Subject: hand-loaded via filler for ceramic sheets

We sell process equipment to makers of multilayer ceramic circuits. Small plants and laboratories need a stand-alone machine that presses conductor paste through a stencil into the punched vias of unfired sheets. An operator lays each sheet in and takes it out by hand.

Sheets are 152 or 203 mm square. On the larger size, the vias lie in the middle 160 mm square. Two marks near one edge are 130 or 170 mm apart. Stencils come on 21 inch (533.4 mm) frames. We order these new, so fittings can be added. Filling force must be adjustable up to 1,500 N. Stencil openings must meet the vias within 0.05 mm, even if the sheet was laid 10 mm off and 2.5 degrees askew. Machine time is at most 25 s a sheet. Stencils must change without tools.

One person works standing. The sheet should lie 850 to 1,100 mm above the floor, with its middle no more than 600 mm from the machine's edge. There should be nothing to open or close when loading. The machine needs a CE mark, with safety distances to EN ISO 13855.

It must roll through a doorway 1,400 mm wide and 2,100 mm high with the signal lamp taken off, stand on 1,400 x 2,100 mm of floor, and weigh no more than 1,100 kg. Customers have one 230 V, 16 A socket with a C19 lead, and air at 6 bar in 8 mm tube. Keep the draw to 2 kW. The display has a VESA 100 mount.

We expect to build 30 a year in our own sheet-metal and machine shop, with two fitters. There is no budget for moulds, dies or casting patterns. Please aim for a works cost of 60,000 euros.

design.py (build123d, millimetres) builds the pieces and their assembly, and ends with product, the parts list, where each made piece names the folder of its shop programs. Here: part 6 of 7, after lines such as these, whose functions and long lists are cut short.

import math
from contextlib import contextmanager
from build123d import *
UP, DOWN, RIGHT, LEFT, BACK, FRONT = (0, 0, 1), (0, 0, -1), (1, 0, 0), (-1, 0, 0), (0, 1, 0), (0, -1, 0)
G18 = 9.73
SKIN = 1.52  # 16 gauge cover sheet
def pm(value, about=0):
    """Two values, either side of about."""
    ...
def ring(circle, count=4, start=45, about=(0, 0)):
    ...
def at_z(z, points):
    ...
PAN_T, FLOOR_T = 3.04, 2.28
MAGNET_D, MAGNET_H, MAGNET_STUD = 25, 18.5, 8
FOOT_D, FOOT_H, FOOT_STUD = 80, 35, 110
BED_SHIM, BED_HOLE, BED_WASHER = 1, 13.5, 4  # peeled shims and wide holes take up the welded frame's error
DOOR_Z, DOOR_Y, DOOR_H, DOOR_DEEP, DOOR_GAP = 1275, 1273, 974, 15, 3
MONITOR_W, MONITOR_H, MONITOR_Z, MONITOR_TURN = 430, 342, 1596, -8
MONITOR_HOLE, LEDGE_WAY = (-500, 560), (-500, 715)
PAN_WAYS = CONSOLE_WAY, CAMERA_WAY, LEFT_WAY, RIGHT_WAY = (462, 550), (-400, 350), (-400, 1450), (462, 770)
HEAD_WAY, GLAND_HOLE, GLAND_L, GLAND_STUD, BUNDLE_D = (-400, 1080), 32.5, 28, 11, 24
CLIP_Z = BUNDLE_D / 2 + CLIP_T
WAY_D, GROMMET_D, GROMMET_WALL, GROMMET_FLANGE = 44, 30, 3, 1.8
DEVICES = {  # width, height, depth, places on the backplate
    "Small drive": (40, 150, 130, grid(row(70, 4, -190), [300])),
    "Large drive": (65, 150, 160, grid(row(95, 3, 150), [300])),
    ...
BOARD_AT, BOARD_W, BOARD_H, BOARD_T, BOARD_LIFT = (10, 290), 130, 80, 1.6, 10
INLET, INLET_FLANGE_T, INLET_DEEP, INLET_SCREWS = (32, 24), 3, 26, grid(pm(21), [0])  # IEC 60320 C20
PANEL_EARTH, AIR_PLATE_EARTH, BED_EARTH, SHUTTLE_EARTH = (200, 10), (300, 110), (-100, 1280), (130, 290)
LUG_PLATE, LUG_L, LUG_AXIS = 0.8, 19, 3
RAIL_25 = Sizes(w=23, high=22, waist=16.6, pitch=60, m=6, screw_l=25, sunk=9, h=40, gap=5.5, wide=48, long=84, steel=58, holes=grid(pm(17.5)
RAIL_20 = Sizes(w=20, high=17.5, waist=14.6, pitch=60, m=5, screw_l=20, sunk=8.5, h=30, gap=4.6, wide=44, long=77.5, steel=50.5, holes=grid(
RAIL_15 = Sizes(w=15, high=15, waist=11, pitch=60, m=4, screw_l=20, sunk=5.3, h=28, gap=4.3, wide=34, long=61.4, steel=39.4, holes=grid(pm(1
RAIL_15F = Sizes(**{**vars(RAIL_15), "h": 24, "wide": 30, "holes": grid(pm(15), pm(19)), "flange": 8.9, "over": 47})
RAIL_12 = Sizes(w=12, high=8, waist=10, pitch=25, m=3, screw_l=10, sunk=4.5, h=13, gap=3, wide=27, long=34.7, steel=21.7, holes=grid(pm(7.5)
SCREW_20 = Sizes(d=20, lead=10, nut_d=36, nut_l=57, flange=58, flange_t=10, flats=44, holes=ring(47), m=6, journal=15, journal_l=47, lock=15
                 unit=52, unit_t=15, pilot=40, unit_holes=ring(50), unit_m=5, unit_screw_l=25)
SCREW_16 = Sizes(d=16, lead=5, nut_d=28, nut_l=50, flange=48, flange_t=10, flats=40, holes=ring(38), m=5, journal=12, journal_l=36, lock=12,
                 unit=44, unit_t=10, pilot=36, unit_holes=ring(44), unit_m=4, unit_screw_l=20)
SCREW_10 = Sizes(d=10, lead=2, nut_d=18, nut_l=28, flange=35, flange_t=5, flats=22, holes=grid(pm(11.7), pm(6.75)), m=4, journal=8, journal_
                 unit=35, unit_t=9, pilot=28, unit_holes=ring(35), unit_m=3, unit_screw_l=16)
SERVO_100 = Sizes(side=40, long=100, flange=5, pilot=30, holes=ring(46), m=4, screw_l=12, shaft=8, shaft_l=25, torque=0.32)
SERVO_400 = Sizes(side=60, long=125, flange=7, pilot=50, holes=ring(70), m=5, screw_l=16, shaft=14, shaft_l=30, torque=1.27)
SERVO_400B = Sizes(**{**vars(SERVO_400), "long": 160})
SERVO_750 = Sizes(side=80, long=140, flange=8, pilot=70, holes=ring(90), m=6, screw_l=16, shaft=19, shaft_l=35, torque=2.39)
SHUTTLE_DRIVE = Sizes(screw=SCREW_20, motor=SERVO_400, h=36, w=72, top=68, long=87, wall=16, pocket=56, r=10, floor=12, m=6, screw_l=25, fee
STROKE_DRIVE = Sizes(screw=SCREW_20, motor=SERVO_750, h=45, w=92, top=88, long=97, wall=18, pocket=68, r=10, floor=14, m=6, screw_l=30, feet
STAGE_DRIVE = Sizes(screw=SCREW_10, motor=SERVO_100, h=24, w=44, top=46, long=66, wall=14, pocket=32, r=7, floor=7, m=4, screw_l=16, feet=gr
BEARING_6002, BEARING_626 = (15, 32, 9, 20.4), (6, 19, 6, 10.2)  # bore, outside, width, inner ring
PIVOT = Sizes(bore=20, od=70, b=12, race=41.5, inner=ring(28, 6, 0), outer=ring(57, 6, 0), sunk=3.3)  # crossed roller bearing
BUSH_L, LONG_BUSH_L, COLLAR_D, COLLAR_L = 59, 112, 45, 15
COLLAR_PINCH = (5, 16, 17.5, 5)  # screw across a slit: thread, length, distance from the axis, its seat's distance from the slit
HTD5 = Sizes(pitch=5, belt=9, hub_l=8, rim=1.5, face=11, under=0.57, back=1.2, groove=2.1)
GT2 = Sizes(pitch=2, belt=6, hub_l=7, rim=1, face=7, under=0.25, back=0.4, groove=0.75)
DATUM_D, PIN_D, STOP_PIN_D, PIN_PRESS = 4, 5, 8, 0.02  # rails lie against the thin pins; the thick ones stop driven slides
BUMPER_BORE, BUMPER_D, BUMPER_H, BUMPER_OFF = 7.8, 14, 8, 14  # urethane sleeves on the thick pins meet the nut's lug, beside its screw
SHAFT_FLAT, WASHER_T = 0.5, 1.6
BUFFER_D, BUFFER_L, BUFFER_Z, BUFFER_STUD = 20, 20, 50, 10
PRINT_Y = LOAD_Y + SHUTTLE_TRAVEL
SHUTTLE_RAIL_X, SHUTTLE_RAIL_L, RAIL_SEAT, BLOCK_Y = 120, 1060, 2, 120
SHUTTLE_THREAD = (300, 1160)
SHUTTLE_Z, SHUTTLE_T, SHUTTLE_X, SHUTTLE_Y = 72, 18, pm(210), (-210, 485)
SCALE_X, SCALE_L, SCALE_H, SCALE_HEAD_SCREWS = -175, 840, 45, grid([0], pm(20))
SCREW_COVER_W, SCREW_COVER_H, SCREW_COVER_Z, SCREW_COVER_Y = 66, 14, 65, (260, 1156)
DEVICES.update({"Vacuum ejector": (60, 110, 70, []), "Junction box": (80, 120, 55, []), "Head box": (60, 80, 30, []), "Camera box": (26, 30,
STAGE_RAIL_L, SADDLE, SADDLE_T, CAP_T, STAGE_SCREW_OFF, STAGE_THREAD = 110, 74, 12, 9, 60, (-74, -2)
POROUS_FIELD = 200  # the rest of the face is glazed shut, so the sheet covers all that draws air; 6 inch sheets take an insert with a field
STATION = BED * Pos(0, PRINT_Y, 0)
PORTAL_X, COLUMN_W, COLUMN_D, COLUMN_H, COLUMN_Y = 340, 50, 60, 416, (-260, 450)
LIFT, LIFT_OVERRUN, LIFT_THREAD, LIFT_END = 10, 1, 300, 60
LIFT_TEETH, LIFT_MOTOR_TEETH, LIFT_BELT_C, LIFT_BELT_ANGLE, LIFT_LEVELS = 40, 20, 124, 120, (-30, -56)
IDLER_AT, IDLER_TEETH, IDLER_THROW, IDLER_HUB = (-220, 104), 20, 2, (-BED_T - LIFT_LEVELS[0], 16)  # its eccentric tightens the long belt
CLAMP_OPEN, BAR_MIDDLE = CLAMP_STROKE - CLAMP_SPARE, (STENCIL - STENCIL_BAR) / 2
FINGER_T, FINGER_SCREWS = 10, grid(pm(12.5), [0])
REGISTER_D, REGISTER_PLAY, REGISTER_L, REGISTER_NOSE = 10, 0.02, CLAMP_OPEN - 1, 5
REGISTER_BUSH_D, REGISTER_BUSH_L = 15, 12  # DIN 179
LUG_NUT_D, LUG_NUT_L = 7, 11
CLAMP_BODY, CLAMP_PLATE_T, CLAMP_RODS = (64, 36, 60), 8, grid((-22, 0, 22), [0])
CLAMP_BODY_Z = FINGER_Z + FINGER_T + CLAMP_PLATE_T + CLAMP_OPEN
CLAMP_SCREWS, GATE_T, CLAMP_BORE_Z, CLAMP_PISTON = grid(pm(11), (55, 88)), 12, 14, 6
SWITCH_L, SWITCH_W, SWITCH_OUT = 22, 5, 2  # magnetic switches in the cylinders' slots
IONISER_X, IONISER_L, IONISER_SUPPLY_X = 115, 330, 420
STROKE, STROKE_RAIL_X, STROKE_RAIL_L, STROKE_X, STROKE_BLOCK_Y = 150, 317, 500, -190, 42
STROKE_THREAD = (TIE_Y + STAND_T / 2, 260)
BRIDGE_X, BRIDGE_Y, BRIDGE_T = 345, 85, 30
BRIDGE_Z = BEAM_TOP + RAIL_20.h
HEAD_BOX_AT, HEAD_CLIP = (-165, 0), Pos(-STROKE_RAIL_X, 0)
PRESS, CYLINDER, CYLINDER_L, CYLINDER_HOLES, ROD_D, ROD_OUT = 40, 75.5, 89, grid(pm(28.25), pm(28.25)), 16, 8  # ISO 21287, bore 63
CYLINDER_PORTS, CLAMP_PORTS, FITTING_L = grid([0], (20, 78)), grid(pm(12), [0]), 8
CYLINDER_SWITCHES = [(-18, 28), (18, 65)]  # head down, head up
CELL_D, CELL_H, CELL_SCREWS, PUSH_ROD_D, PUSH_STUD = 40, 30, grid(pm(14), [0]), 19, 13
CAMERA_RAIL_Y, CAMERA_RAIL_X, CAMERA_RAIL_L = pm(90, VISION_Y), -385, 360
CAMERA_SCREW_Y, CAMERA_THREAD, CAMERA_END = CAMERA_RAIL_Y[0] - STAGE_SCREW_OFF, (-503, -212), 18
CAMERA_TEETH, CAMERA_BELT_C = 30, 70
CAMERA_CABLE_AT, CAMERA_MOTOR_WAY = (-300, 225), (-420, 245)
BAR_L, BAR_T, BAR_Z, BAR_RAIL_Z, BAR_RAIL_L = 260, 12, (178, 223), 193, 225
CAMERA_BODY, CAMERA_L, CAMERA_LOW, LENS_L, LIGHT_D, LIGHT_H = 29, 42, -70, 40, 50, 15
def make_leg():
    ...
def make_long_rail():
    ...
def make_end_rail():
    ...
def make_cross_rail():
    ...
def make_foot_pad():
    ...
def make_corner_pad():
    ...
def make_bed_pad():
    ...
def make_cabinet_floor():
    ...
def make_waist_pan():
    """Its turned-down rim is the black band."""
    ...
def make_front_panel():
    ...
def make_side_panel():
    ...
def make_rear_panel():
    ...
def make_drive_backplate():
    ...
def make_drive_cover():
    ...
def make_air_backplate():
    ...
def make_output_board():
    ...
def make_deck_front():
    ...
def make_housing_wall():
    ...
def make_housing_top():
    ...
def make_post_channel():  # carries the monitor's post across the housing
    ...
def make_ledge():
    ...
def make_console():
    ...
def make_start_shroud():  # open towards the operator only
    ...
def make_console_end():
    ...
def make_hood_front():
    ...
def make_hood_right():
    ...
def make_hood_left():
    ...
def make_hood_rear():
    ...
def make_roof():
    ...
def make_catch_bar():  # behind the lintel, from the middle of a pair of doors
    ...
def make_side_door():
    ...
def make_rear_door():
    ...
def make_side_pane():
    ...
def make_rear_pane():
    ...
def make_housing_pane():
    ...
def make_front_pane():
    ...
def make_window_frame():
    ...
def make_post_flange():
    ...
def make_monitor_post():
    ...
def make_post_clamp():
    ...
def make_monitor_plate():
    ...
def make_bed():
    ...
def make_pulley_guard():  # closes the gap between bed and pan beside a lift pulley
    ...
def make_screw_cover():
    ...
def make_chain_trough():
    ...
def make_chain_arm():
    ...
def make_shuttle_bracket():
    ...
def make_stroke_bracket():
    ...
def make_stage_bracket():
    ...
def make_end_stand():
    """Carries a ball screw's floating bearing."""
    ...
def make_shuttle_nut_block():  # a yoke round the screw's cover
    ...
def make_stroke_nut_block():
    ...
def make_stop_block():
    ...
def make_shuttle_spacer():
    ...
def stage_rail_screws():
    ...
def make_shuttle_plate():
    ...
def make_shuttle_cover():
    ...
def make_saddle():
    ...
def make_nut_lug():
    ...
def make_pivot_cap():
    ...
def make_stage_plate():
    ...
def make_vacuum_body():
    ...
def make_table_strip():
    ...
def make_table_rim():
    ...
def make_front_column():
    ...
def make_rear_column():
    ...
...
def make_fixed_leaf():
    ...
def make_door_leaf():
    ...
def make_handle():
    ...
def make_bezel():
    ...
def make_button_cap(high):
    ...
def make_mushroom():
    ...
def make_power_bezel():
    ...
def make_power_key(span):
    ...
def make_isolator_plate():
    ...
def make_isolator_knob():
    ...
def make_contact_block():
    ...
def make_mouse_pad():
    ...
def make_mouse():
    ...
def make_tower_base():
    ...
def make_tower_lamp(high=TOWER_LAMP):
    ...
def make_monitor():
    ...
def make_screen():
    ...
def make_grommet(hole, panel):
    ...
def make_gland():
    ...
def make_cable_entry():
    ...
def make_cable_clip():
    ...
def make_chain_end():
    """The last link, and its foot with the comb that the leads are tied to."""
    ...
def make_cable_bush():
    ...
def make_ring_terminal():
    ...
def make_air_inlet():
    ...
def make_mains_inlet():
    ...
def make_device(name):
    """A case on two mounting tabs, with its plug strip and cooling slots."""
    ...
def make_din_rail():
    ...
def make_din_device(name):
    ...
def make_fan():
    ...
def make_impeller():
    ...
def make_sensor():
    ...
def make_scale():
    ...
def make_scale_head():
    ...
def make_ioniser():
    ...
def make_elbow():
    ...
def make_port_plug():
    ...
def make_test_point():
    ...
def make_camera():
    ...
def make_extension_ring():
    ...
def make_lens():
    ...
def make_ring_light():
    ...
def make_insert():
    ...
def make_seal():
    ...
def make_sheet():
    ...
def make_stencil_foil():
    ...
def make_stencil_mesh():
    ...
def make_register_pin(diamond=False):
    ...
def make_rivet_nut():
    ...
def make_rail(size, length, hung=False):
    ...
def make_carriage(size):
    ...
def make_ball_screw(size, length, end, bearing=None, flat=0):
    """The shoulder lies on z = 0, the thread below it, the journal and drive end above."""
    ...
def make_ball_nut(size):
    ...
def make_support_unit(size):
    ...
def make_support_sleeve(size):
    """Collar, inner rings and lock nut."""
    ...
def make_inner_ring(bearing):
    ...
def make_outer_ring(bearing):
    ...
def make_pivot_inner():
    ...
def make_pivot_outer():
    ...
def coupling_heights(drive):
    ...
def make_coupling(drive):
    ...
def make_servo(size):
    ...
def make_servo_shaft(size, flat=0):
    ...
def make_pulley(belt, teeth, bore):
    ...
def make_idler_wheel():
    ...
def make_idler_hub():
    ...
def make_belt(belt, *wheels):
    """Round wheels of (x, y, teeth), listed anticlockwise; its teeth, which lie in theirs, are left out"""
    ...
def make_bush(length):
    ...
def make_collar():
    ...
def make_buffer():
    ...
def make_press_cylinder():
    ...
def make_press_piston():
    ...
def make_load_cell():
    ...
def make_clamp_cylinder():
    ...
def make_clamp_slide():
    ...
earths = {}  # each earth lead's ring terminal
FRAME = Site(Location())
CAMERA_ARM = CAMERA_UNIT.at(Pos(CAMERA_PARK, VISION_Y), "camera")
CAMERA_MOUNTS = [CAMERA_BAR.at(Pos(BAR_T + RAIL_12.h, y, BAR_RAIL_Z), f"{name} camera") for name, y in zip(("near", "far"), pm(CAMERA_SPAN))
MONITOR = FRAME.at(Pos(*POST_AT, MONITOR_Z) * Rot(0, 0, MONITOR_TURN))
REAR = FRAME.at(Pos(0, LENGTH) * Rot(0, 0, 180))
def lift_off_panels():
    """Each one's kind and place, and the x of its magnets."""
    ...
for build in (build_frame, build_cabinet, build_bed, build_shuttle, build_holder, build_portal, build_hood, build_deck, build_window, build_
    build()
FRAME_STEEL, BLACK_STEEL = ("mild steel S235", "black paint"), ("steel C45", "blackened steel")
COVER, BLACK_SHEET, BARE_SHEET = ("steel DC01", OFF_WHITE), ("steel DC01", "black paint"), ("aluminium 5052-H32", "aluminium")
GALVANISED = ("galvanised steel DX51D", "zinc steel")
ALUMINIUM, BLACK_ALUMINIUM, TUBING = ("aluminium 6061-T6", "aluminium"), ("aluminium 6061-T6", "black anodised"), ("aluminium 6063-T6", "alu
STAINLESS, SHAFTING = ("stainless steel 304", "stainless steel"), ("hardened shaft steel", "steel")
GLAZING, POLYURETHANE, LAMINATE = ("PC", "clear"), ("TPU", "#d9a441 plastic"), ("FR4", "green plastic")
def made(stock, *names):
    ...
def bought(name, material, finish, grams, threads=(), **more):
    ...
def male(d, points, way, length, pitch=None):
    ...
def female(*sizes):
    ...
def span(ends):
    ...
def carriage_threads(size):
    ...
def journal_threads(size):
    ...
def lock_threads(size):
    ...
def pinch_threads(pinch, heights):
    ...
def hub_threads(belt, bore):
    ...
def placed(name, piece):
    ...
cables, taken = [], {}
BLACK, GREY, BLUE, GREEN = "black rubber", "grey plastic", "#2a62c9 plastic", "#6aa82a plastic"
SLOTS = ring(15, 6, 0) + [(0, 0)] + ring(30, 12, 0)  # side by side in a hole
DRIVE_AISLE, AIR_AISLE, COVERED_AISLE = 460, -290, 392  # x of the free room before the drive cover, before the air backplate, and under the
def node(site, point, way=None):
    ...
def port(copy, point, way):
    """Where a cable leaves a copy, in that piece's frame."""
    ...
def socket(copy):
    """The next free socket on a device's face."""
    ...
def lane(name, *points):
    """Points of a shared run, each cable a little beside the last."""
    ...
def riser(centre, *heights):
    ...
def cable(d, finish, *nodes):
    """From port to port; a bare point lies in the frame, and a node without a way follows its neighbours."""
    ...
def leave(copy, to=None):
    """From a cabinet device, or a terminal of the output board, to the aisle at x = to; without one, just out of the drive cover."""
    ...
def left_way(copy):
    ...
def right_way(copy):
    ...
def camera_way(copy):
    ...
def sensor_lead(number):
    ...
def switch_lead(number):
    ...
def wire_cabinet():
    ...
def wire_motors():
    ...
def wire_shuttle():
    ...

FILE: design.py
def wire_station():
    bridge = FRAME.at(STATION * Pos(0, 0, BRIDGE_Z + BRIDGE_T), "stroke")

    def head_loop(source):
        """From the gland in the pan, in a bow that outlasts the stroke, through the clip on the bridge."""
        u, v = SLOTS[taken.get(HEAD_WAY, -1) + 1]
        bow = [node(FRAME, (HEAD_WAY[0] - 85 + u, HEAD_WAY[1] + v, 1100), UP)] + [node(bridge.at(HEAD_CLIP), (x, v, CLIP_Z - u), RIGHT) for x in (-45, 12)]
        return leave(source, AIR_AISLE) + riser(HEAD_WAY, 620, 740) + bow

    cable(7, BLACK, *head_loop("Motion controller-1"), node(bridge, (-215, -15, 70)), socket("Head box-1"))
    for k, side in enumerate((-1, 1)):
        for (x, z), source in zip(CYLINDER_PORTS, ("Valve manifold-1", f"Pressure regulator-{k + 1}")):
            over = [node(bridge, (-200, side * 95, z + 15)), node(bridge, (-45, side * (130 + z / 8), z))]
            cable(6, BLUE, *head_loop(source), *over, port(f"Press cylinder-{k + 1}", (x, CYLINDER / 2 + FITTING_L, z), BACK))
        slack = [node(bridge, p) for p in ((-160, side * 60, 62), (-150, side * 105, 10), (-70, side * 108, -135))]
        cable(3, BLACK, socket("Head box-1"), *slack, port(f"Load cell-{k + 1}", (0, CELL_D / 2, CELL_H / 2), BACK))
        for x, z in CYLINDER_SWITCHES:
            cable(3, GREY, socket("Head box-1"), node(bridge, (-110, side * 75, 125)), node(bridge, (side * x, side * 84, 135)), port(f"Press cylinder-{k + 1}", (x, CYLINDER / 2 + SWITCH_OUT / 2, z + SWITCH_L / 2), UP))
        cable(3, GREY, *left_way("Motion controller-1"), (-370, PRINT_Y + side * 200, 1200), sensor_lead(9 + k))
    routes = ((left_way, [(-380, 820, 800), (-335, 765, 1000), (-235, 755, 1140)]), (right_way, [(492, 760, 1000), (470, 752, 1105), (350, 745, 1138)]),
              (left_way, [(-385, 1350, 1060), (-250, 1315, 1132)]), (right_way, [(475, 1150, 850), (490, 1290, 1070), (370, 1310, 1132)]))
    for k, (way, route) in enumerate(routes):
        for n, (x, y) in enumerate(CLAMP_PORTS):
            cable(6, BLUE, *way("Valve manifold-1"), *[(u, v - 7 * n, w) for u, v, w in route], port(f"Clamp cylinder-{k + 1}", (x, y, CLAMP_BODY[2] + FITTING_L), UP))
        switch = lambda z, way: port(f"Clamp cylinder-{k + 1}", (SWITCH_W, -(CLAMP_BODY[1] + SWITCH_OUT) / 2, z), way)
        down = [switch(CLAMP_BODY[2] + 8, DOWN), switch(CLAMP_BORE_Z + CLAMP_PISTON + CLAMP_OPEN + SWITCH_L / 2, UP)]
        cable(3, GREY, *way("Motion controller-1"), *[(u, v - 13, w) for u, v, w in route], *down)
    for k in range(3):
        cable(3, GREY, *right_way("Motion controller-1"), (450 + 4 * k, 780, 900), sensor_lead(6 + k))
    cable(4, BLACK, *right_way("IONISER"), (510, 800, 900), (510, 805, 1180), socket("Ioniser supply-1"))
    cable(4, BLACK, socket("Ioniser supply-1"), (420, 757, 1195), port("Ioniser-1", (IONISER_L / 2, 0, 13), RIGHT))


def wire_cameras():
    cable(10, BLACK, *camera_way("Computer-1"), *[node(FRAME, (*CAMERA_CABLE_AT, z), UP) for z in (900, 1000)], (-345, 250, 1090), (-430, 360, 1130), node(CAMERA_ARM, (190, -105, 165)), node(CAMERA_ARM, (232, -60, 240)),
          port("Camera box-1", (0, -DEVICES["Camera box"][1] / 2, 10), FRONT))
    for k, mount in enumerate(CAMERA_MOUNTS):
        over = lambda x: node(mount, (x, 40 - 80 * k, 58))
        cable(5, BLACK, socket("Camera box-1"), over(15), node(mount, (32, 0, 15), DOWN), port(f"Camera-{k + 1}", (5, 0, CAMERA_L), UP))
        cable(3, BLACK, socket("Camera box-1"), over(25), node(mount, (58, 0, CAMERA_LOW), DOWN), port(f"Ring light-{k + 1}", (LIGHT_D / 2, 0, -LIGHT_H / 2), RIGHT))
    cable(3, GREY, *camera_way("Motion controller-1"), *riser(LEDGE_WAY, 900, 950), (-512, 695, 978), sensor_lead(11))


def wire_panels():
    """The switch of each lift-off panel, and the earth leads of frame, bed and covers."""
    def behind(source, site, x, z, end_z):
        entry = site.point((x, 95, z))
        aisle_x = DRIVE_AISLE if entry[0] > 0 else AIR_AISLE
        return leave(source, aisle_x) + [(aisle_x, *entry[1:]), node(site, (x, 55, z), FRONT), node(site, (x, 10.5, end_z), UP if end_z > z else DOWN)]

    def earth(part, *route):
        cable(3, GREEN, *route, port(earths[part], (LUG_L, 0, LUG_AXIS), RIGHT))

    def down_to_stud(site):
        x = PANEL_EARTH[0] + 45
        return behind("Earth bar-1", site, x, 235, 200) + [node(site, (x, 10.5, 130), DOWN)]

    for k, (_, place, _) in enumerate(lift_off_panels()):
        cable(4, GREY, *behind("Safety relay-1", FRAME.at(place), 0, 560, 600), switch_lead(k + 7))
        earth(f"panel {k + 1}", *down_to_stud(FRAME.at(place)))
    earth("rear panel", *down_to_stud(REAR))
    cable(3, GREEN, *leave("Earth bar-1", AIR_AISLE), (-370, 1640, 300), port("Mains inlet-1", (0, 8, -INLET_DEEP), DOWN))
    earth("frame", *leave("Earth bar-1"), (375, 920, 330), (350, 885, 225))
    earth("air backplate", *leave("Earth bar-1", AIR_AISLE), (-200, 1075, 308))
    earth("bed", *leave("Earth bar-1"), (380, 950, 380), (60, 1280, 560), (20, 1280, 670))
    earth("hood", *right_way("Earth bar-1"), (485, 830, 775), (508, 880, 725))
    earth("console", *leave("Earth bar-1", DRIVE_AISLE), *riser(CONSOLE_WAY, 600, 730), (500, 555, 755), (520, 530, 720))
    earth("deck", *camera_way("Earth bar-1"), (-460, 390, 765), (-508, 360, 720))


def wire_hood():
    loops_under = ([(-440, 560, 1345)], [(-455, 520, 1325), (-405, 395, 1365), (-385, 470, 1408), (-362, 530, 1385)])
    for k, source in enumerate(("Computer-1", "Mains filter-1")):
        cable(6, BLACK, *camera_way(source), *riser(LEDGE_WAY, 900, 1100), *riser(MONITOR_HOLE, 1270, 1300), *loops_under[k], node(MONITOR, (100, 185 - 12 * k, -MONITOR_H / 2), DOWN))
    corner = lambda: lane("corner", (-500, 1700, 760), (-545, 1760, 900), (-545, 1760, 1760))
    for lamp, (u, v) in zip(("GREEN", "AMBER", "RED"), ring(5, 3)):
        cable(3, GREY, *left_way(lamp), *corner(), *lane("roof", (-450, 1755, 1850), (400, 1640, 1845)), port("Tower base-1", (u, v, -15), UP), port("Tower base-1", (u, v, 40), DOWN))
    lead = lambda k: [switch_lead(k)] + [port(f"Door switch-{k}", (0, -32, z), None) for z in (-10, -45)]
    cable(5, GREY, *left_way("Safety relay-1"), *corner(), (-520, 1560, 1760), *lead(3)[::-1])
    for first, second, between in ((3, 4, [(-510, DOOR_Y, 1730)]), (4, 5, [(-480, 1300, 1830), (60, 1700, 1820)]), (5, 6, [(0, 1725, 1730)]), (6, 1, [(100, 1680, 1820), (470, 1200, 1820)]), (1, 2, [(510, DOOR_Y, 1730)])):
        cable(5, GREY, *lead(first), *between, *lead(second)[::-1])


for wire in (wire_cabinet, wire_motors, wire_shuttle, wire_station, wire_cameras, wire_panels, wire_hood):
    wire()


if __name__ == "__main__":
    assembly = Compound(children=[
        *placed("Leg", make_leg()),  # Leg
        *placed("Long rail", make_long_rail()),  # Long rail
        *placed("End rail", make_end_rail()),  # End rail
        *placed("Cross rail", make_cross_rail()),  # Cross rail
        *placed("Cabinet floor", make_cabinet_floor()),  # Cabinet floor
        *placed("Clinch nut M5", make_clinch_nut(5, 8.7, 2)),  # Clinch nut M5
        *placed("Earth stud", make_earth_stud()),  # Earth stud
        *placed("Corner pad", make_corner_pad()),  # Corner pad
        *placed("Foot pad", make_foot_pad()),  # Foot pad
        *placed("Bed pad", make_bed_pad()),  # Bed pad
        *placed("Waist pan", make_waist_pan()),  # Waist pan
        *placed("Foot", make_foot()),  # Foot
        *placed("Lock nut M16", make_nut(16, 24, 8)),  # Lock nut M16
        *placed("Castor", make_castor()),  # Castor
        *placed("Castor wheel", make_castor_wheel()),  # Castor wheel
        *placed("Pan grommet", make_grommet(WAY_D, PAN_T)),  # Pan grommet
        *placed("Cable gland", make_gland()),  # Cable gland
        *placed("Lock nut M32", make_nut(32, 41, 7)),  # Lock nut M32
        *placed("Ring terminal", make_ring_terminal()),  # Ring terminal
        *placed("Flange nut M4", make_nut(4, 7, 4.5, 10)),  # Flange nut M4
        *placed("Drive backplate", make_drive_backplate()),  # Drive backplate
        *placed("Small drive", make_device("Small drive")),  # Small drive
        *placed("Large drive", make_device("Large drive")),  # Large drive
        *placed("Power supply", make_device("Power supply")),  # Power supply
        *placed("Mains filter", make_device("Mains filter")),  # Mains filter
        *placed("DIN rail", make_din_rail()),  # DIN rail
        *placed("Terminal strip", make_din_device("Terminal strip")),  # Terminal strip
        *placed("Motion controller", make_din_device("Motion controller")),  # Motion controller
        *placed("Safety relay", make_din_device("Safety relay")),  # Safety relay
        *placed("Contactor", make_din_device("Contactor")),  # Contactor
        *placed("Circuit breaker", make_din_device("Circuit breaker")),  # Circuit breaker
        *placed("Earth bar", make_din_device("Earth bar")),  # Earth bar
        *placed("Air backplate", make_air_backplate()),  # Air backplate
        *placed("Computer", make_device("Computer")),  # Computer
        *placed("Valve manifold", make_device("Valve manifold")),  # Valve manifold
        *placed("Pressure regulator", make_device("Pressure regulator")),  # Pressure regulator
        *placed("Air service unit", make_device("Air service unit")),  # Air service unit
        *placed("Board standoff", make_standoff(3, 5.5, BOARD_LIFT)),  # Board standoff
        *placed("Output board", make_output_board()),  # Output board
        *placed("Drive cover", make_drive_cover()),  # Drive cover
        *placed("Cable entry", make_cable_entry()),  # Cable entry
        *placed("Bed shim", make_washer(9, 50, BED_SHIM)),  # Bed shim
        *placed("Bed", make_bed()),  # Bed
        *placed("Front column", make_front_column()),  # Front column
        *placed("Rear column", make_rear_column()),  # Rear column
        *placed("Lift post", make_lift_post()),  # Lift post
        *placed("Pedestal", make_pedestal()),  # Pedestal
        *placed("Support unit 16", make_support_unit(SCREW_16)),  # Support unit 16
        *placed("Support sleeve 16", make_support_sleeve(SCREW_16)),  # Support sleeve 16
        *placed("Lift screw", make_ball_screw(SCREW_16, LIFT_THREAD, LIFT_END, flat=SHAFT_FLAT)),  # Lift screw
        *placed("Lift nut", make_ball_nut(SCREW_16)),  # Lift nut
        *placed("Lift pulley", make_pulley(HTD5, LIFT_TEETH, SCREW_16.end)),  # Lift pulley
        *placed("Idler hub", make_idler_hub()),  # Idler hub
        *placed("Idler wheel", make_idler_wheel()),  # Idler wheel
        *placed("Long belt", make_belt(HTD5, (0, 0, LIFT_TEETH), (PORTAL_X + IDLER_AT[0], -IDLER_AT[1], IDLER_TEETH), (2 * PORTAL_X, 0, LIFT_TEETH))),  # Long belt
        *placed("Hanger", make_hanger()),  # Hanger
        *placed("Lift motor plate", make_lift_motor_plate()),  # Lift motor plate
        *placed("Lift servo", make_servo(SERVO_400B)),  # Lift servo
        *placed("Lift servo shaft", make_servo_shaft(SERVO_400B, SHAFT_FLAT)),  # Lift servo shaft
        *placed("Lift motor pulley", make_pulley(HTD5, LIFT_MOTOR_TEETH, SERVO_400B.shaft)),  # Lift motor pulley
        *placed("Washer M6", make_washer(6.4, 12, WASHER_T)),  # Washer M6
        *placed("Short belt", make_belt(HTD5, (0, 0, LIFT_TEETH), (LIFT_BELT_C, 0, LIFT_MOTOR_TEETH))),  # Short belt
        *placed("Bed washer", make_washer(8.4, 21, BED_WASHER)),  # Bed washer
        *placed("Cable bush", make_cable_bush()),  # Cable bush
        *placed("Chain trough", make_chain_trough()),  # Chain trough
        *placed("Chain end", make_chain_end()),  # Chain end
        *placed("Chain arm", make_chain_arm()),  # Chain arm
        *placed("Cable clip", make_cable_clip()),  # Cable clip
        *placed("Pulley guard", make_pulley_guard()),  # Pulley guard
        *placed("Shuttle rail", make_rail(RAIL_25, SHUTTLE_RAIL_L)),  # Shuttle rail
        *placed("Shuttle carriage", make_carriage(RAIL_25)),  # Shuttle carriage
        *placed("Shuttle bracket", make_shuttle_bracket()),  # Shuttle bracket
        *placed("Support unit 20", make_support_unit(SCREW_20)),  # Support unit 20
        *placed("Support sleeve 20", make_support_sleeve(SCREW_20)),  # Support sleeve 20
        *placed("Shuttle screw", make_ball_screw(SCREW_20, span(SHUTTLE_THREAD), SHUTTLE_DRIVE.end_l, BEARING_6002)),  # Shuttle screw
        *placed("Shuttle nut", make_ball_nut(SCREW_20)),  # Shuttle nut
        *placed("Shuttle nut block", make_shuttle_nut_block()),  # Shuttle nut block
        *placed("Bearing 6002 inner", make_inner_ring(BEARING_6002)),  # Bearing 6002 inner
        *placed("Bearing 6002 outer", make_outer_ring(BEARING_6002)),  # Bearing 6002 outer
        *placed("Circlip 15", make_circlip(15)),  # Circlip 15
        *placed("End stand", make_end_stand()),  # End stand
        *placed("Shuttle coupling", make_coupling(SHUTTLE_DRIVE)),  # Shuttle coupling
        *placed("Shuttle servo", make_servo(SERVO_400)),  # Shuttle servo
        *placed("Shuttle servo shaft", make_servo_shaft(SERVO_400)),  # Shuttle servo shaft
        *placed("Stop block", make_stop_block()),  # Stop block
        *placed("Buffer", make_buffer()),  # Buffer
        *placed("Cover standoff", make_standoff(4, 7, SCREW_COVER_Z)),  # Cover standoff
        *placed("Screw cover", make_screw_cover()),  # Screw cover
        *placed("Sensor", make_sensor()),  # Sensor
        *placed("Linear scale", make_scale()),  # Linear scale
        *placed("Scale head", make_scale_head()),  # Scale head
        *placed("Shuttle spacer", make_shuttle_spacer()),  # Shuttle spacer
        *placed("Shuttle plate", make_shuttle_plate()),  # Shuttle plate
        *placed("Stage rail", make_rail(RAIL_15, STAGE_RAIL_L)),  # Stage rail
        *placed("Stage carriage", make_carriage(RAIL_15)),  # Stage carriage
        *placed("Dowel 8", make_dowel(STOP_PIN_D)),  # Dowel 8
        *placed("Bumper", make_washer(BUMPER_BORE, BUMPER_D, BUMPER_H)),  # Bumper
        *placed("Dowel 4", make_dowel(DATUM_D)),  # Dowel 4
        *placed("Saddle", make_saddle()),  # Saddle
        *placed("Stage bracket", make_stage_bracket()),  # Stage bracket
        *placed("Support unit 10", make_support_unit(SCREW_10)),  # Support unit 10
        *placed("Support sleeve 10", make_support_sleeve(SCREW_10)),  # Support sleeve 10
        *placed("Stage screw", make_ball_screw(SCREW_10, span(STAGE_THREAD), STAGE_DRIVE.end_l)),  # Stage screw
        *placed("Stage nut", make_ball_nut(SCREW_10)),  # Stage nut
        *placed("Nut lug", make_nut_lug()),  # Nut lug
        *placed("Stage coupling", make_coupling(STAGE_DRIVE)),  # Stage coupling
        *placed("Stage servo", make_servo(SERVO_100)),  # Stage servo
        *placed("Stage servo shaft", make_servo_shaft(SERVO_100)),  # Stage servo shaft
        *placed("Pivot outer ring", make_pivot_outer()),  # Pivot outer ring
        *placed("Pivot inner ring", make_pivot_inner()),  # Pivot inner ring
        *placed("Pivot cap", make_pivot_cap()),  # Pivot cap
        *placed("Upper carriage", make_carriage(RAIL_15F)),  # Upper carriage
        *placed("Upper rail", make_rail(RAIL_15F, STAGE_RAIL_L, hung=True)),  # Upper rail
        *placed("Stage plate", make_stage_plate()),  # Stage plate
        *placed("Dowel 5", make_dowel(PIN_D)),  # Dowel 5
        *placed("Vacuum body", make_vacuum_body()),  # Vacuum body
        *placed("Elbow", make_elbow()),  # Elbow
        *placed("Port plug", make_port_plug()),  # Port plug
        *placed("Test point", make_test_point()),  # Test point
        *placed("Table strip", make_table_strip()),  # Table strip
        *placed("Table seal", make_seal()),  # Table seal
        *placed("Porous insert", make_insert()),  # Porous insert
        *placed("Table rim", make_table_rim()),  # Table rim
        *placed("Green sheet", make_sheet()),  # Green sheet
        *placed("Vacuum ejector", make_device("Vacuum ejector")),  # Vacuum ejector
        *placed("Junction box", make_device("Junction box")),  # Junction box
        *placed("Shuttle cover", make_shuttle_cover()),  # Shuttle cover
        *placed("Collar", make_collar()),  # Collar
        *placed("Stencil holder", make_stencil_holder()),  # Stencil holder
        *placed("Ball bush", make_bush(BUSH_L)),  # Ball bush
        *placed("Long ball bush", make_bush(LONG_BUSH_L)),  # Long ball bush
        *placed("Register bush", make_washer(REGISTER_D, REGISTER_BUSH_D, REGISTER_BUSH_L)),  # Register bush
        *placed("Holder web", make_holder_web()),  # Holder web
        *placed("Stencil bar", make_stencil_bar()),  # Stencil bar
        *placed("Stencil foil", make_stencil_foil()),  # Stencil foil
        *placed("Stencil mesh", make_stencil_mesh()),  # Stencil mesh
        *placed("Stencil front bar", make_stencil_front_bar()),  # Stencil front bar
        *placed("Rivet nut M5", make_rivet_nut()),  # Rivet nut M5
        *placed("Stencil lug", make_stencil_lug()),  # Stencil lug
        *placed("Slot guard", make_slot_guard()),  # Slot guard
        *placed("Lift flag", make_lift_flag()),  # Lift flag
        *placed("Clamp cylinder", make_clamp_cylinder()),  # Clamp cylinder
        *placed("Clamp slide", make_clamp_slide()),  # Clamp slide
        *placed("Clamp finger", make_clamp_finger()),  # Clamp finger
        *placed("Register pin", make_register_pin()),  # Register pin
        *placed("Diamond pin", make_register_pin(diamond=True)),  # Diamond pin
        *placed("Clamp gate", make_clamp_gate()),  # Clamp gate
        *placed("Left beam", make_left_beam()),  # Left beam
        *placed("Right beam", make_right_beam()),  # Right beam
        *placed("Front tie", make_front_tie()),  # Front tie
        *placed("Rear tie", make_rear_tie()),  # Rear tie
        *placed("Drip tray", make_drip_tray()),  # Drip tray
        *placed("Shelf", make_shelf()),  # Shelf
        *placed("Ioniser", make_ioniser()),  # Ioniser
        *placed("Ioniser supply", make_device("Ioniser supply")),  # Ioniser supply
        *placed("Stroke rail", make_rail(RAIL_20, STROKE_RAIL_L)),  # Stroke rail
        *placed("Stroke carriage", make_carriage(RAIL_20)),  # Stroke carriage
        *placed("Stroke bracket", make_stroke_bracket()),  # Stroke bracket
        *placed("Stroke screw", make_ball_screw(SCREW_20, span(STROKE_THREAD), STROKE_DRIVE.end_l, BEARING_6002)),  # Stroke screw
        *placed("Stroke nut", make_ball_nut(SCREW_20)),  # Stroke nut
        *placed("Stroke nut block", make_stroke_nut_block()),  # Stroke nut block
        *placed("Stroke coupling", make_coupling(STROKE_DRIVE)),  # Stroke coupling
        *placed("Stroke servo", make_servo(SERVO_750)),  # Stroke servo
        *placed("Stroke servo shaft", make_servo_shaft(SERVO_750)),  # Stroke servo shaft
        *placed("Bridge", make_bridge()),  # Bridge
        *placed("Press cylinder", make_press_cylinder()),  # Press cylinder
        *placed("Press piston", make_press_piston()),  # Press piston
        *placed("Guide sleeve", make_guide_sleeve()),  # Guide sleeve
        *placed("Push rod", make_push_rod()),  # Push rod
        *placed("Load cell", make_load_cell()),  # Load cell
        *placed("Crosshead", make_crosshead()),  # Crosshead
        *placed("Guide rod", make_guide_rod()),  # Guide rod
        *placed("Blade holder", make_blade_holder()),  # Blade holder
        *placed("Blade", make_blade()),  # Blade
        *placed("Blade bar", make_blade_bar()),  # Blade bar
        *placed("Shoulder screw", make_shoulder_screw()),  # Shoulder screw
        *placed("Head box", make_device("Head box")),  # Head box
        *placed("Hood right", make_hood_right()),  # Hood right
        *placed("Clinch nut M6", make_clinch_nut(6, 11, 4)),  # Clinch nut M6
        *placed("Hood front", make_hood_front()),  # Hood front
        *placed("Hood left", make_hood_left()),  # Hood left
        *placed("Hood rear", make_hood_rear()),  # Hood rear
        *placed("Roof", make_roof()),  # Roof
        *placed("Catch bar", make_catch_bar()),  # Catch bar
        *placed("Door switch", make_door_switch()),  # Door switch
        *placed("Switch actuator", make_switch_actuator()),  # Switch actuator
        *placed("Flange nut M5", make_nut(5, 8, 5, 11.8)),  # Flange nut M5
        *placed("Side door", make_side_door()),  # Side door
        *placed("Side pane", make_side_pane()),  # Side pane
        *placed("Handle", make_handle()),  # Handle
        *placed("Door leaf", make_door_leaf()),  # Door leaf
        *placed("Fixed leaf", make_fixed_leaf()),  # Fixed leaf
        *placed("Rear door", make_rear_door()),  # Rear door
        *placed("Rear pane", make_rear_pane()),  # Rear pane
        *placed("Tower base", make_tower_base()),  # Tower base
        *placed("Green lamp", make_tower_lamp()),  # Green lamp
        *placed("Amber lamp", make_tower_lamp()),  # Amber lamp
        *placed("Red lamp", make_tower_lamp()),  # Red lamp
        *placed("Tower cap", make_tower_lamp(10)),  # Tower cap
        *placed("Housing wall", make_housing_wall()),  # Housing wall
        *placed("Deck front", make_deck_front()),  # Deck front
        *placed("Ledge", make_ledge()),  # Ledge
        *placed("Housing top", make_housing_top()),  # Housing top
        *placed("Post channel", make_post_channel()),  # Post channel
        *placed("Housing pane", make_housing_pane()),  # Housing pane
        *placed("Grommet", make_grommet(GROMMET_D, SKIN)),  # Grommet
        *placed("Console", make_console()),  # Console
        *placed("Console end", make_console_end()),  # Console end
        *placed("Start shroud", make_start_shroud()),  # Start shroud
        *placed("Start bezel", make_bezel()),  # Start bezel
        *placed("Start cap", make_button_cap(17)),  # Start cap
        *placed("Contact block", make_contact_block()),  # Contact block
        *placed("Function bezel", make_bezel()),  # Function bezel
        *placed("Function cap", make_button_cap(9)),  # Function cap
        *placed("Stop bezel", make_bezel()),  # Stop bezel
        *placed("Stop mushroom", make_mushroom()),  # Stop mushroom
        *placed("Power bezel", make_power_bezel()),  # Power bezel
        *placed("On key", make_power_key((7, 31))),  # On key
        *placed("Power lamp", make_power_key(pm(7))),  # Power lamp
        *placed("Off key", make_power_key((-31, -7))),  # Off key
        *placed("Mouse pad", make_mouse_pad()),  # Mouse pad
        *placed("Mouse", make_mouse()),  # Mouse
        *placed("Front pane", make_front_pane()),  # Front pane
        *placed("Window frame", make_window_frame()),  # Window frame
        *placed("Camera plate", make_camera_plate()),  # Camera plate
        *placed("Camera rail", make_rail(RAIL_15, CAMERA_RAIL_L)),  # Camera rail
        *placed("Camera carriage", make_carriage(RAIL_15)),  # Camera carriage
        *placed("Camera screw stand", make_camera_screw_stand()),  # Camera screw stand
        *placed("Camera screw", make_ball_screw(SCREW_10, span(CAMERA_THREAD), CAMERA_END, BEARING_626)),  # Camera screw
        *placed("Camera nut", make_ball_nut(SCREW_10)),  # Camera nut
        *placed("Bearing 626 inner", make_inner_ring(BEARING_626)),  # Bearing 626 inner
        *placed("Bearing 626 outer", make_outer_ring(BEARING_626)),  # Bearing 626 outer
        *placed("Circlip 6", make_circlip(6)),  # Circlip 6
        *placed("Camera end stand", make_camera_end_stand()),  # Camera end stand
        *placed("Camera motor stand", make_camera_motor_stand()),  # Camera motor stand
        *placed("Camera pulley", make_pulley(GT2, CAMERA_TEETH, SCREW_10.end)),  # Camera pulley
        *placed("Camera motor pulley", make_pulley(GT2, CAMERA_TEETH, SERVO_100.shaft)),  # Camera motor pulley
        *placed("Camera belt", make_belt(GT2, (0, 0, CAMERA_TEETH), (CAMERA_BELT_C, 0, CAMERA_TEETH))),  # Camera belt
        *placed("Belt guard", make_belt_guard()),  # Belt guard
        *placed("Camera arm", make_camera_arm()),  # Camera arm
        *placed("Camera mast", make_camera_mast()),  # Camera mast
        *placed("Camera box", make_device("Camera box")),  # Camera box
        *placed("Camera bar", make_camera_bar()),  # Camera bar
        *placed("Spacing rail", make_rail(RAIL_12, BAR_RAIL_L)),  # Spacing rail
        *placed("Spacing carriage", make_carriage(RAIL_12)),  # Spacing carriage
        *placed("Camera mount", make_camera_mount()),  # Camera mount
        *placed("Camera", make_camera()),  # Camera
        *placed("Extension ring", make_extension_ring()),  # Extension ring
        *placed("Lens", make_lens()),  # Lens
        *placed("Ring light", make_ring_light()),  # Ring light
        *placed("Thumb screw", make_thumb_screw()),  # Thumb screw
        *placed("Post flange", make_post_flange()),  # Post flange
        *placed("Monitor post", make_monitor_post()),  # Monitor post
        *placed("Post clamp", make_post_clamp()),  # Post clamp
        *placed("Monitor plate", make_monitor_plate()),  # Monitor plate
        *placed("Monitor", make_monitor()),  # Monitor
        *placed("Screen", make_screen()),  # Screen
        *placed("Pot magnet", make_pot()),  # Pot magnet
        *placed("Panel pin", make_panel_pin()),  # Panel pin

        *placed("Front panel", make_front_panel()),  # Front panel
        *placed("Pull", make_pull()),  # Pull
        *placed("Side panel", make_side_panel()),  # Side panel
        *placed("Panel standoff", make_standoff(5, 8, MAGNET_H)),  # Panel standoff
        *placed("Rear panel", make_rear_panel()),  # Rear panel
        *placed("Fan", make_fan()),  # Fan
        *placed("Impeller", make_impeller()),  # Impeller
        *placed("Isolator plate", make_isolator_plate()),  # Isolator plate
        *placed("Isolator knob", make_isolator_knob()),  # Isolator knob
        *placed("Air inlet", make_air_inlet()),  # Air inlet
        *placed("Lock nut M20", make_nut(20, 30, 10)),  # Lock nut M20
        *placed("Mains inlet", make_mains_inlet()),  # Mains inlet
        *placed("Nut M3", make_nut(3, 5.5, 2.4)),  # Nut M3
        *placed("Button screw M3x8", make_button_screw(3, 8)),  # Button screw M3x8
        *placed("Button screw M4x6", make_button_screw(4, 6)),  # Button screw M4x6
        *placed("Button screw M4x10", make_button_screw(4, 10)),  # Button screw M4x10
        *placed("Button screw M4x35", make_button_screw(4, 35)),  # Button screw M4x35
        *placed("Button screw M5x10", make_button_screw(5, 10)),  # Button screw M5x10
        *placed("Button screw M5x12", make_button_screw(5, 12)),  # Button screw M5x12
        *placed("Button screw M5x16", make_button_screw(5, 16)),  # Button screw M5x16
        *placed("Cap screw M3x6", make_cap_screw(3, 6)),  # Cap screw M3x6
        *placed("Cap screw M3x8", make_cap_screw(3, 8)),  # Cap screw M3x8
        *placed("Cap screw M3x10", make_cap_screw(3, 10)),  # Cap screw M3x10
        *placed("Cap screw M3x12", make_cap_screw(3, 12)),  # Cap screw M3x12
        *placed("Cap screw M3x16", make_cap_screw(3, 16)),  # Cap screw M3x16
        *placed("Cap screw M4x6", make_cap_screw(4, 6)),  # Cap screw M4x6
        *placed("Cap screw M4x8", make_cap_screw(4, 8)),  # Cap screw M4x8
        *placed("Cap screw M4x10", make_cap_screw(4, 10)),  # Cap screw M4x10
        *placed("Cap screw M4x12", make_cap_screw(4, 12)),  # Cap screw M4x12
        *placed("Cap screw M4x16", make_cap_screw(4, 16)),  # Cap screw M4x16
        *placed("Cap screw M4x20", make_cap_screw(4, 20)),  # Cap screw M4x20
        *placed("Cap screw M5x10", make_cap_screw(5, 10)),  # Cap screw M5x10
        *placed("Cap screw M5x12", make_cap_screw(5, 12)),  # Cap screw M5x12
        *placed("Cap screw M5x16", make_cap_screw(5, 16)),  # Cap screw M5x16
        *placed("Cap screw M5x20", make_cap_screw(5, 20)),  # Cap screw M5x20
        *placed("Cap screw M5x25", make_cap_screw(5, 25)),  # Cap screw M5x25
        *placed("Cap screw M5x40", make_cap_screw(5, 40)),  # Cap screw M5x40
        *placed("Cap screw M6x10", make_cap_screw(6, 10)),  # Cap screw M6x10
        *placed("Cap screw M6x16", make_cap_screw(6, 16)),  # Cap screw M6x16
        *placed("Cap screw M6x20", make_cap_screw(6, 20)),  # Cap screw M6x20
        *placed("Cap screw M6x25", make_cap_screw(6, 25)),  # Cap screw M6x25
        *placed("Cap screw M6x30", make_cap_screw(6, 30)),  # Cap screw M6x30
        *placed("Cap screw M6x40", make_cap_screw(6, 40)),  # Cap screw M6x40
        *placed("Cap screw M6x50", make_cap_screw(6, 50)),  # Cap screw M6x50
        *placed("Cap screw M6x75", make_cap_screw(6, 75)),  # Cap screw M6x75
        *placed("Cap screw M8x20", make_cap_screw(8, 20)),  # Cap screw M8x20
        *placed("Cap screw M8x25", make_cap_screw(8, 25)),  # Cap screw M8x25
        *placed("Cap screw M8x30", make_cap_screw(8, 30)),  # Cap screw M8x30
        *placed("Cap screw M8x35", make_cap_screw(8, 35)),  # Cap screw M8x35
        *placed("Cap screw M8x40", make_cap_screw(8, 40)),  # Cap screw M8x40
        *placed("Cap screw M8x45", make_cap_screw(8, 45)),  # Cap screw M8x45
        *placed("Cap screw M8x60", make_cap_screw(8, 60)),  # Cap screw M8x60
        *placed("Set screw M4x6", make_set_screw(4, 6)),  # Set screw M4x6
        *placed("Set screw M8x12", make_set_screw(8, 12)),  # Set screw M8x12
    ])

    product = {
        "name": "Via-filling machine for ceramic green sheets",
        "yearly": 30,
        "pieces": {
            **made(FRAME_STEEL, "Leg", "Long rail", "End rail", "Cross rail", "Cabinet floor", "Corner pad", "Foot pad", "Bed pad", "Waist pan", "Bed"),
            **made(BARE_SHEET, "Drive backplate", "Air backplate"),
            **made(COVER, "Front panel", "Side panel", "Rear panel", "Deck front", "Housing wall", "Housing top", "Post channel", "Ledge", "Console", "Console end", "Start shroud", "Hood front",
                   "Hood right", "Hood left", "Hood rear", "Roof", "Catch bar", "Side door", "Rear door", "Window frame"),
            **made(BLACK_SHEET, "Shuttle cover", "Belt guard", "Pulley guard", "Slot guard", "Screw cover"),
            **made(GALVANISED, "Drive cover", "Chain trough"),
            **made(GLAZING, "Side pane", "Rear pane", "Housing pane", "Front pane"),
            **made(SHAFTING, "Lift post", "Guide rod"),
            **made(STAINLESS, "Drip tray"),
            **made(BLACK_STEEL, "Push rod", "Lift flag", "Stencil lug"),
            **made(BLACK_ALUMINIUM, "Stencil holder", "Holder web", "Camera plate", "Camera arm"),
            **made(ALUMINIUM, "Front column", "Rear column", "Pedestal", "Hanger", "Lift motor plate", "Shuttle bracket", "Shuttle nut block", "End stand", "Stop block", "Shuttle spacer",
                   "Shuttle plate", "Saddle", "Stage bracket", "Nut lug", "Pivot cap", "Stage plate", "Vacuum body", "Table strip", "Table rim", "Clamp finger", "Clamp gate", "Left beam", "Right beam",
                   "Front tie", "Rear tie", "Shelf", "Stroke bracket", "Stroke nut block", "Bridge", "Guide sleeve", "Chain arm", "Crosshead", "Blade holder", "Blade bar",
                   "Camera screw stand", "Camera end stand", "Camera motor stand", "Camera mast", "Camera bar", "Camera mount", "Post flange", "Monitor post", "Post clamp", "Monitor plate"),
            **made(TUBING, "Stencil bar", "Stencil front bar"),
            **made(POLYURETHANE, "Blade"),
            **made(LAMINATE, "Output board"),
            "Clinch nut M5": {"bought": "CLINCH M5"},
            "Earth stud": {"bought": "STUD M4x8"},
            "Foot": bought("levelling foot 80, M16 x 110, 12 kN", "steel", "chrome", 520, male(16, [(0, 0, FOOT_H)], UP, FOOT_STUD)),
            "Lock nut M16": {"bought": "ISO4035 M16"},
            "Castor": bought("low swivel castor 65, 400 kg", "steel", "zinc steel", 620),
            "Castor wheel": bought("low swivel castor 65, 400 kg", "PA6", "black plastic", 110),
            "Pan grommet": bought("rubber grommet for a 44 mm hole, 44 x 38, 3 mm panel", "rubber", "black rubber", 7, flexible=True),
            "Cable gland": bought("cable gland M32 with an insert for up to six leads", "PA6", "black plastic", 30, male(32, [(0, 0, 0)], DOWN, GLAND_STUD, 1.5)),
            "Lock nut M32": bought("gland lock nut M32 x 1.5", "PA6", "black plastic", 6, female(32, [(0, 0, 0)], UP, 7, 1.5)),
            "Ring terminal": bought("crimp ring terminal M4, 1.5 to 2.5 mm2", "copper", "tin", 1),
            "Flange nut M4": bought("serrated flange nut M4, class 8, zinc plated", "steel", "zinc steel", 1.2, female(4, [(0, 0, 0)], UP, 4.5)),
            "Small drive": bought("servo drive 230 V 100 W, EtherCAT, safe torque off, control supply 24 V", "PC", "light grey plastic", 800),
            "Large drive": bought("servo drive 230 V to 750 W, EtherCAT, safe torque off, control supply 24 V", "PC", "light grey plastic", 1500),
            "Power supply": bought("enclosed power supply 230 V to 24 V 8.8 A", "aluminium", "aluminium", 480),
            "Mains filter": bought("mains filter 250 V 16 A", "steel", "zinc steel", 260),
            "DIN rail": bought("top hat rail 35 x 7.5, 460 long", "steel", "zinc steel", 160),
            "Terminal strip": bought("DIN rail terminals, 16 ways, 24 A", "PA6", "grey plastic", 210),
            "Motion controller": bought("EtherCAT motion controller 24 V with 40 inputs and 16 outputs", "PA6", "light grey plastic", 450),
            "Safety relay": bought("configurable two-channel safety relay 24 V, two-hand input, six safe outputs 2 A with off-delay", "PA6", "yellow plastic", 280),
            "Contactor": bought("contactor 230 V 18 A, coil 24 V", "PA6", "light grey plastic", 480),
            "Circuit breaker": bought("two-pole circuit breaker C16", "PA6", "white plastic", 240),
            "Earth bar": bought("DIN rail earth terminal block, 16 ways", "PA6", "#6aa82a plastic", 120),
            "Computer": bought("fanless industrial computer 24 V 60 W", "aluminium", "dark grey paint", 2200),
            "Valve manifold": bought("valve manifold, six closed-centre 5/3 solenoid valves 24 V 1 W, EtherCAT", "aluminium", "aluminium", 1100),
            "Pressure regulator": bought("proportional pressure regulator 24 V, 0.05 to 6 bar", "aluminium", "light grey plastic", 350),
            "Air service unit": bought("air filter, regulator and dump valve 24 V, G1/4", "aluminium", "light grey plastic", 1000),
            "Board standoff": bought("hexagon standoff M3 x 10, male and female", "brass", "brass", 2, male(3, [(0, 0, 0)], DOWN, 5) + female(3, [(0, 0, BOARD_LIFT)], DOWN, 7)),
            "Bed shim": bought("laminated peel-off shim ring 9 x 50 x 1", "stainless steel 304", "steel", 15),
            "Support unit 16": bought("flanged support unit FK12, paired angular-contact bearings and lock nut", "steel", "blackened steel", 200),
            "Support sleeve 16": bought("flanged support unit FK12, paired angular-contact bearings and lock nut", "steel", "steel", 60, lock_threads(SCREW_16)),
            "Lift screw": bought("ball screw and nut 16 x 5, thread 300 long", "steel", "steel", 520, journal_threads(SCREW_16)),
            "Lift nut": bought("ball screw and nut 16 x 5, thread 300 long", "steel", "steel", 220),
            "Lift pulley": bought("timing pulley HTD 5M, 40 teeth, 9 mm belt, bore 10", "aluminium", "aluminium", 125, hub_threads(HTD5, SCREW_16.end)),
            "Idler hub": bought("toothed idler HTD 5M, 20 teeth, on ball bearings and an eccentric hub", "steel", "steel", 25),
            "Idler wheel": bought("toothed idler HTD 5M, 20 teeth, on ball bearings and an eccentric hub", "aluminium", "aluminium", 25),
            "Long belt": bought("timing belt round-tooth 5 mm, 9 wide, endless, 1595 long, 319 teeth", "rubber", "black rubber", 48, flexible=True),
            "Lift servo": bought("AC servo motor 230 V 400 W, 1.27 N m, brake 24 V, absolute encoder", "aluminium", "black paint", 1640),
            "Lift servo shaft": bought("AC servo motor 230 V 400 W, 1.27 N m, brake 24 V, absolute encoder", "steel", "steel", 60),
            "Lift motor pulley": bought("timing pulley HTD 5M, 20 teeth, 9 mm belt, bore 14", "aluminium", "aluminium", 30, hub_threads(HTD5, SERVO_400B.shaft)),
            "Washer M6": {"bought": "ISO7089 M6"},
            "Short belt": bought("timing belt round-tooth 5 mm, 9 wide, endless, 400 long, 80 teeth", "rubber", "black rubber", 12, flexible=True),
            "Bed washer": bought("thick washer 8.4 x 21 x 4, DIN 7349", "steel", "zinc steel", 9),
            "Cable clip": bought("P-clip 24 for M4", "PA6", "black plastic", 3),
            "Shuttle rail": bought("profile rail and carriage 25, standard, 1060 long, 26.5 kN, with wipers and hole caps", "steel", "steel", 3390),
            "Shuttle carriage": bought("profile rail and carriage 25, standard, 1060 long, 26.5 kN, with wipers and hole caps", "steel", "steel", 510, carriage_threads(RAIL_25)),
            "Support unit 20": bought("flanged support unit FK15, paired angular-contact bearings and lock nut", "steel", "blackened steel", 300),
            "Support sleeve 20": bought("flanged support unit FK15, paired angular-contact bearings and lock nut", "steel", "steel", 90, lock_threads(SCREW_20)),
            "Shuttle screw": bought("ball screw and nut 20 x 10, thread 860 long", "steel", "steel", 2060, journal_threads(SCREW_20)),
            "Shuttle nut": bought("ball screw and nut 20 x 10, thread 860 long", "steel", "steel", 340),
            "Bearing 6002 inner": {"bought": "BEARING 6002"},
            "Bearing 6002 outer": {"bought": "BEARING 6002"},
            "Circlip 15": bought("shaft circlip DIN 471 15 x 1, groove 14.3 x 1.1", "spring steel", "blackened steel", 0.7, flexible=True),
            "Shuttle coupling": bought("clamping coupling 34 x 44, bores 12 and 14, 6 N m", "aluminium", "aluminium", 85, pinch_threads(SHUTTLE_DRIVE.pinch, coupling_heights(SHUTTLE_DRIVE))),
            "Shuttle servo": bought("AC servo motor 230 V 400 W, 1.27 N m, absolute encoder", "aluminium", "black paint", 1240),
            "Shuttle servo shaft": bought("AC servo motor 230 V 400 W, 1.27 N m, absolute encoder", "steel", "steel", 60),
            "Buffer": bought("rubber buffer 20 x 20 with M6 stud", "rubber", "black rubber", 15, male(6, [(0, 0, 0)], DOWN, BUFFER_STUD)),
            "Sensor": bought("inductive proximity switch 24 V, 4 mm", "PBT-GF30", "light grey plastic", 15),
            "Linear scale": bought("sealed linear scale 5 V, 740 measuring length, 1 micron", "aluminium", "aluminium", 950),
            "Scale head": bought("sealed linear scale 5 V, 740 measuring length, 1 micron", "zinc", "dark grey paint", 120, female(4, at_z(SHUTTLE_Z, SCALE_HEAD_SCREWS), DOWN, 10)),
            "Stage rail": bought("profile rail and carriage 15, standard, 110 long, 11.4 kN", "steel", "steel", 160),
            "Stage carriage": bought("profile rail and carriage 15, standard, 110 long, 11.4 kN", "steel", "steel", 180, carriage_threads(RAIL_15)),
            "Dowel 8": {"bought": "ISO2338 8x24"},
            "Dowel 4": {"bought": "ISO2338 4x10"},
            "Bumper": bought("urethane bumper sleeve 7.8 x 14 x 8 for an 8 mm pin, Shore 90 A", "TPU", "#d9a441 plastic", 1.2),
            "Support unit 10": bought("flanged support unit FK8, paired angular-contact bearings and lock nut", "steel", "blackened steel", 110),
            "Support sleeve 10": bought("flanged support unit FK8, paired angular-contact bearings and lock nut", "steel", "steel", 30, lock_threads(SCREW_10)),
            "Stage screw": bought("ball screw and nut 10 x 2, thread 72 long", "steel", "steel", 58, journal_threads(SCREW_10)),
            "Stage nut": bought("ball screw and nut 10 x 2, thread 72 long", "steel", "steel", 49),
            "Stage coupling": bought("clamping coupling 20 x 28, bores 6 and 8, 1 N m", "aluminium", "aluminium", 18, pinch_threads(STAGE_DRIVE.pinch, coupling_heights(STAGE_DRIVE))),
            "Stage servo": bought("AC servo motor 230 V 100 W, 0.32 N m, absolute encoder", "aluminium", "black paint", 480),
            "Stage servo shaft": bought("AC servo motor 230 V 100 W, 0.32 N m, absolute encoder", "steel", "steel", 18),
            "Pivot outer ring": bought("crossed roller bearing 20 x 70 x 12, bolted", "steel", "steel", 200),
            "Pivot inner ring": bought("crossed roller bearing 20 x 70 x 12, bolted", "steel", "steel", 90, female(3, at_z(0, PIVOT.inner), UP, PIVOT.b)),
            "Upper carriage": bought("profile rail and carriage 15, flanged, tapped from below, 110 long, 11.4 kN", "steel", "steel", 170),
            "Upper rail": bought("profile rail and carriage 15, flanged, tapped from below, 110 long, 11.4 kN", "steel", "steel", 165, female(5, at_z(0, stage_rail_screws()), UP, 8)),
            "Dowel 5": {"bought": "ISO2338 5x20"},
            "Elbow": bought("push-in elbow G1/8 for 6 mm tube", "brass", "nickel", 16, male(G18, [(0, 0, 0)], DOWN, 7)),
            "Port plug": bought("screw plug G1/8 with hexagon socket and seal, DIN 908", "steel", "blackened steel", 7, male(G18, [(0, 0, 0)], DOWN, 7)),
            "Test point": bought("self-sealing test point G1/8 with cap", "brass", "nickel", 30, male(G18, [(0, 0, 0)], DOWN, 7)),
            "Table seal": bought("O-ring 293 x 3, NBR 50", "rubber NBR", "black rubber", 9),
            "Porous insert": bought(f"porous alumina vacuum plate 230 square, sealed but for a field of {POROUS_FIELD} square", "ceramic", "#c9ccd2 plastic", 1830),
            "Green sheet": bought("ceramic green sheet, 8 inch", "ceramic", "#e8edf5 plastic", 22, prop=True),
            "Vacuum ejector": bought("vacuum ejector 24 V with valves, filter and vacuum switch", "PBT-GF30", "light grey plastic", 420),
            "Junction box": bought("plug-in junction box for three servos and sensors", "PC", "light grey plastic", 380),
            "Collar": bought("slit clamping collar 25 x 45 x 15", "steel", "blackened steel", 115, pinch_threads(COLLAR_PINCH, [COLLAR_L / 2])),
            "Ball bush": bought("flanged linear ball bush 25 x 40 x 59", "steel", "steel", 340),
            "Long ball bush": bought("flanged linear ball bush 25 x 40 x 112, double length", "steel", "steel", 540),
            "Register bush": bought("hardened drill bush DIN 179 A 10 x 12", "steel", "steel", 9),
            "Register pin": bought("hardened locating pin 10, round, taper nose, shank 6 m6", "steel", "steel", 10),
            "Diamond pin": bought("hardened locating pin 10, diamond, taper nose, shank 6 m6", "steel", "steel", 8),
            "Rivet nut M5": bought("blind rivet nut M5, small head, for a 7 mm hole", "steel", "zinc steel", 2, female(5, [(0, 0, 0.5)], DOWN, LUG_NUT_L + 0.5)),
            "Stencil foil": bought("via stencil, fine-laser stainless foil 0.1 in tensioned polyester mesh", "stainless steel 304", "stainless steel", 140, flexible=True),
            "Stencil mesh": bought("via stencil, fine-laser stainless foil 0.1 in tensioned polyester mesh", "PET", "#d8c98a plastic", 10, flexible=True),
            "Clamp cylinder": bought("guided air cylinder 20 x 20, with plain bushes and two magnetic switches", "aluminium", "aluminium", 320, female(5, [(x, CLAMP_BODY[1] / 2, z - CLAMP_BODY_Z) for x, z in CLAMP_SCREWS], FRONT, 9)),
            "Clamp slide": bought("guided air cylinder 20 x 20, with plain bushes and two magnetic switches", "steel", "nickel", 190, female(5, at_z(-CLAMP_OPEN, FINGER_SCREWS), DOWN, CLAMP_PLATE_T)),
            "Ioniser": bought("shockless ioniser bar 330 long", "PVC", "black plastic", 210),
            "Ioniser supply": bought("ioniser power unit 24 V 3 W", "ABS", "black plastic", 60),
            "Stroke rail": bought("profile rail and carriage 20, standard, 500 long, 17.8 kN", "steel", "steel", 1100),
            "Stroke carriage": bought("profile rail and carriage 20, standard, 500 long, 17.8 kN", "steel", "steel", 300, carriage_threads(RAIL_20)),
            "Stroke screw": bought("ball screw and nut 20 x 10, thread 552 long", "steel", "steel", 1350, journal_threads(SCREW_20)),
            "Stroke nut": bought("ball screw and nut 20 x 10, thread 552 long", "steel", "steel", 340),
            "Stroke coupling": bought("clamping coupling 40 x 50, bores 12 and 19, 10 N m", "aluminium", "aluminium", 130, pinch_threads(STROKE_DRIVE.pinch, coupling_heights(STROKE_DRIVE))),
            "Stroke servo": bought("AC servo motor 230 V 750 W, 2.39 N m, absolute encoder", "aluminium", "black paint", 2480),
            "Stroke servo shaft": bought("AC servo motor 230 V 750 W, 2.39 N m, absolute encoder", "steel", "steel", 120),
            "Press cylinder": bought("compact air cylinder 63 x 40, inside thread M10, with two magnetic switches", "aluminium", "aluminium", 850, female(8, at_z(0, CYLINDER_HOLES), UP, 16.5)),
            "Press piston": bought("compact air cylinder 63 x 40, inside thread M10, with two magnetic switches", "stainless steel 304", "steel", 250, female(10, [(0, 0, -ROD_OUT)], UP, 16)),
            "Load cell": bought("tension and compression load cell 2 kN", "stainless steel 304", "steel", 220, male(10, [(0, 0, CELL_H)], UP, 13) + female(5, at_z(0, CELL_SCREWS), UP, 10)),
            "Shoulder screw": bought("shoulder screw 12 x 30, M10, ISO 7379, 12.9", "steel", "blackened steel", 50, male(10, [(0, 0, 0)], DOWN, 16)),
            "Head box": bought("two-channel load cell amplifier and sensor hub 24 V", "aluminium", "aluminium", 180),
            "Clinch nut M6": {"bought": "CLINCH M6"},
            "Door switch": bought("coded magnetic safety switch 24 V, two channels, on at 5 mm", "PBT-GF30", "red plastic", 25),
            "Switch actuator": bought("coded magnet actuator for a safety switch", "PBT-GF30", "red plastic", 15),
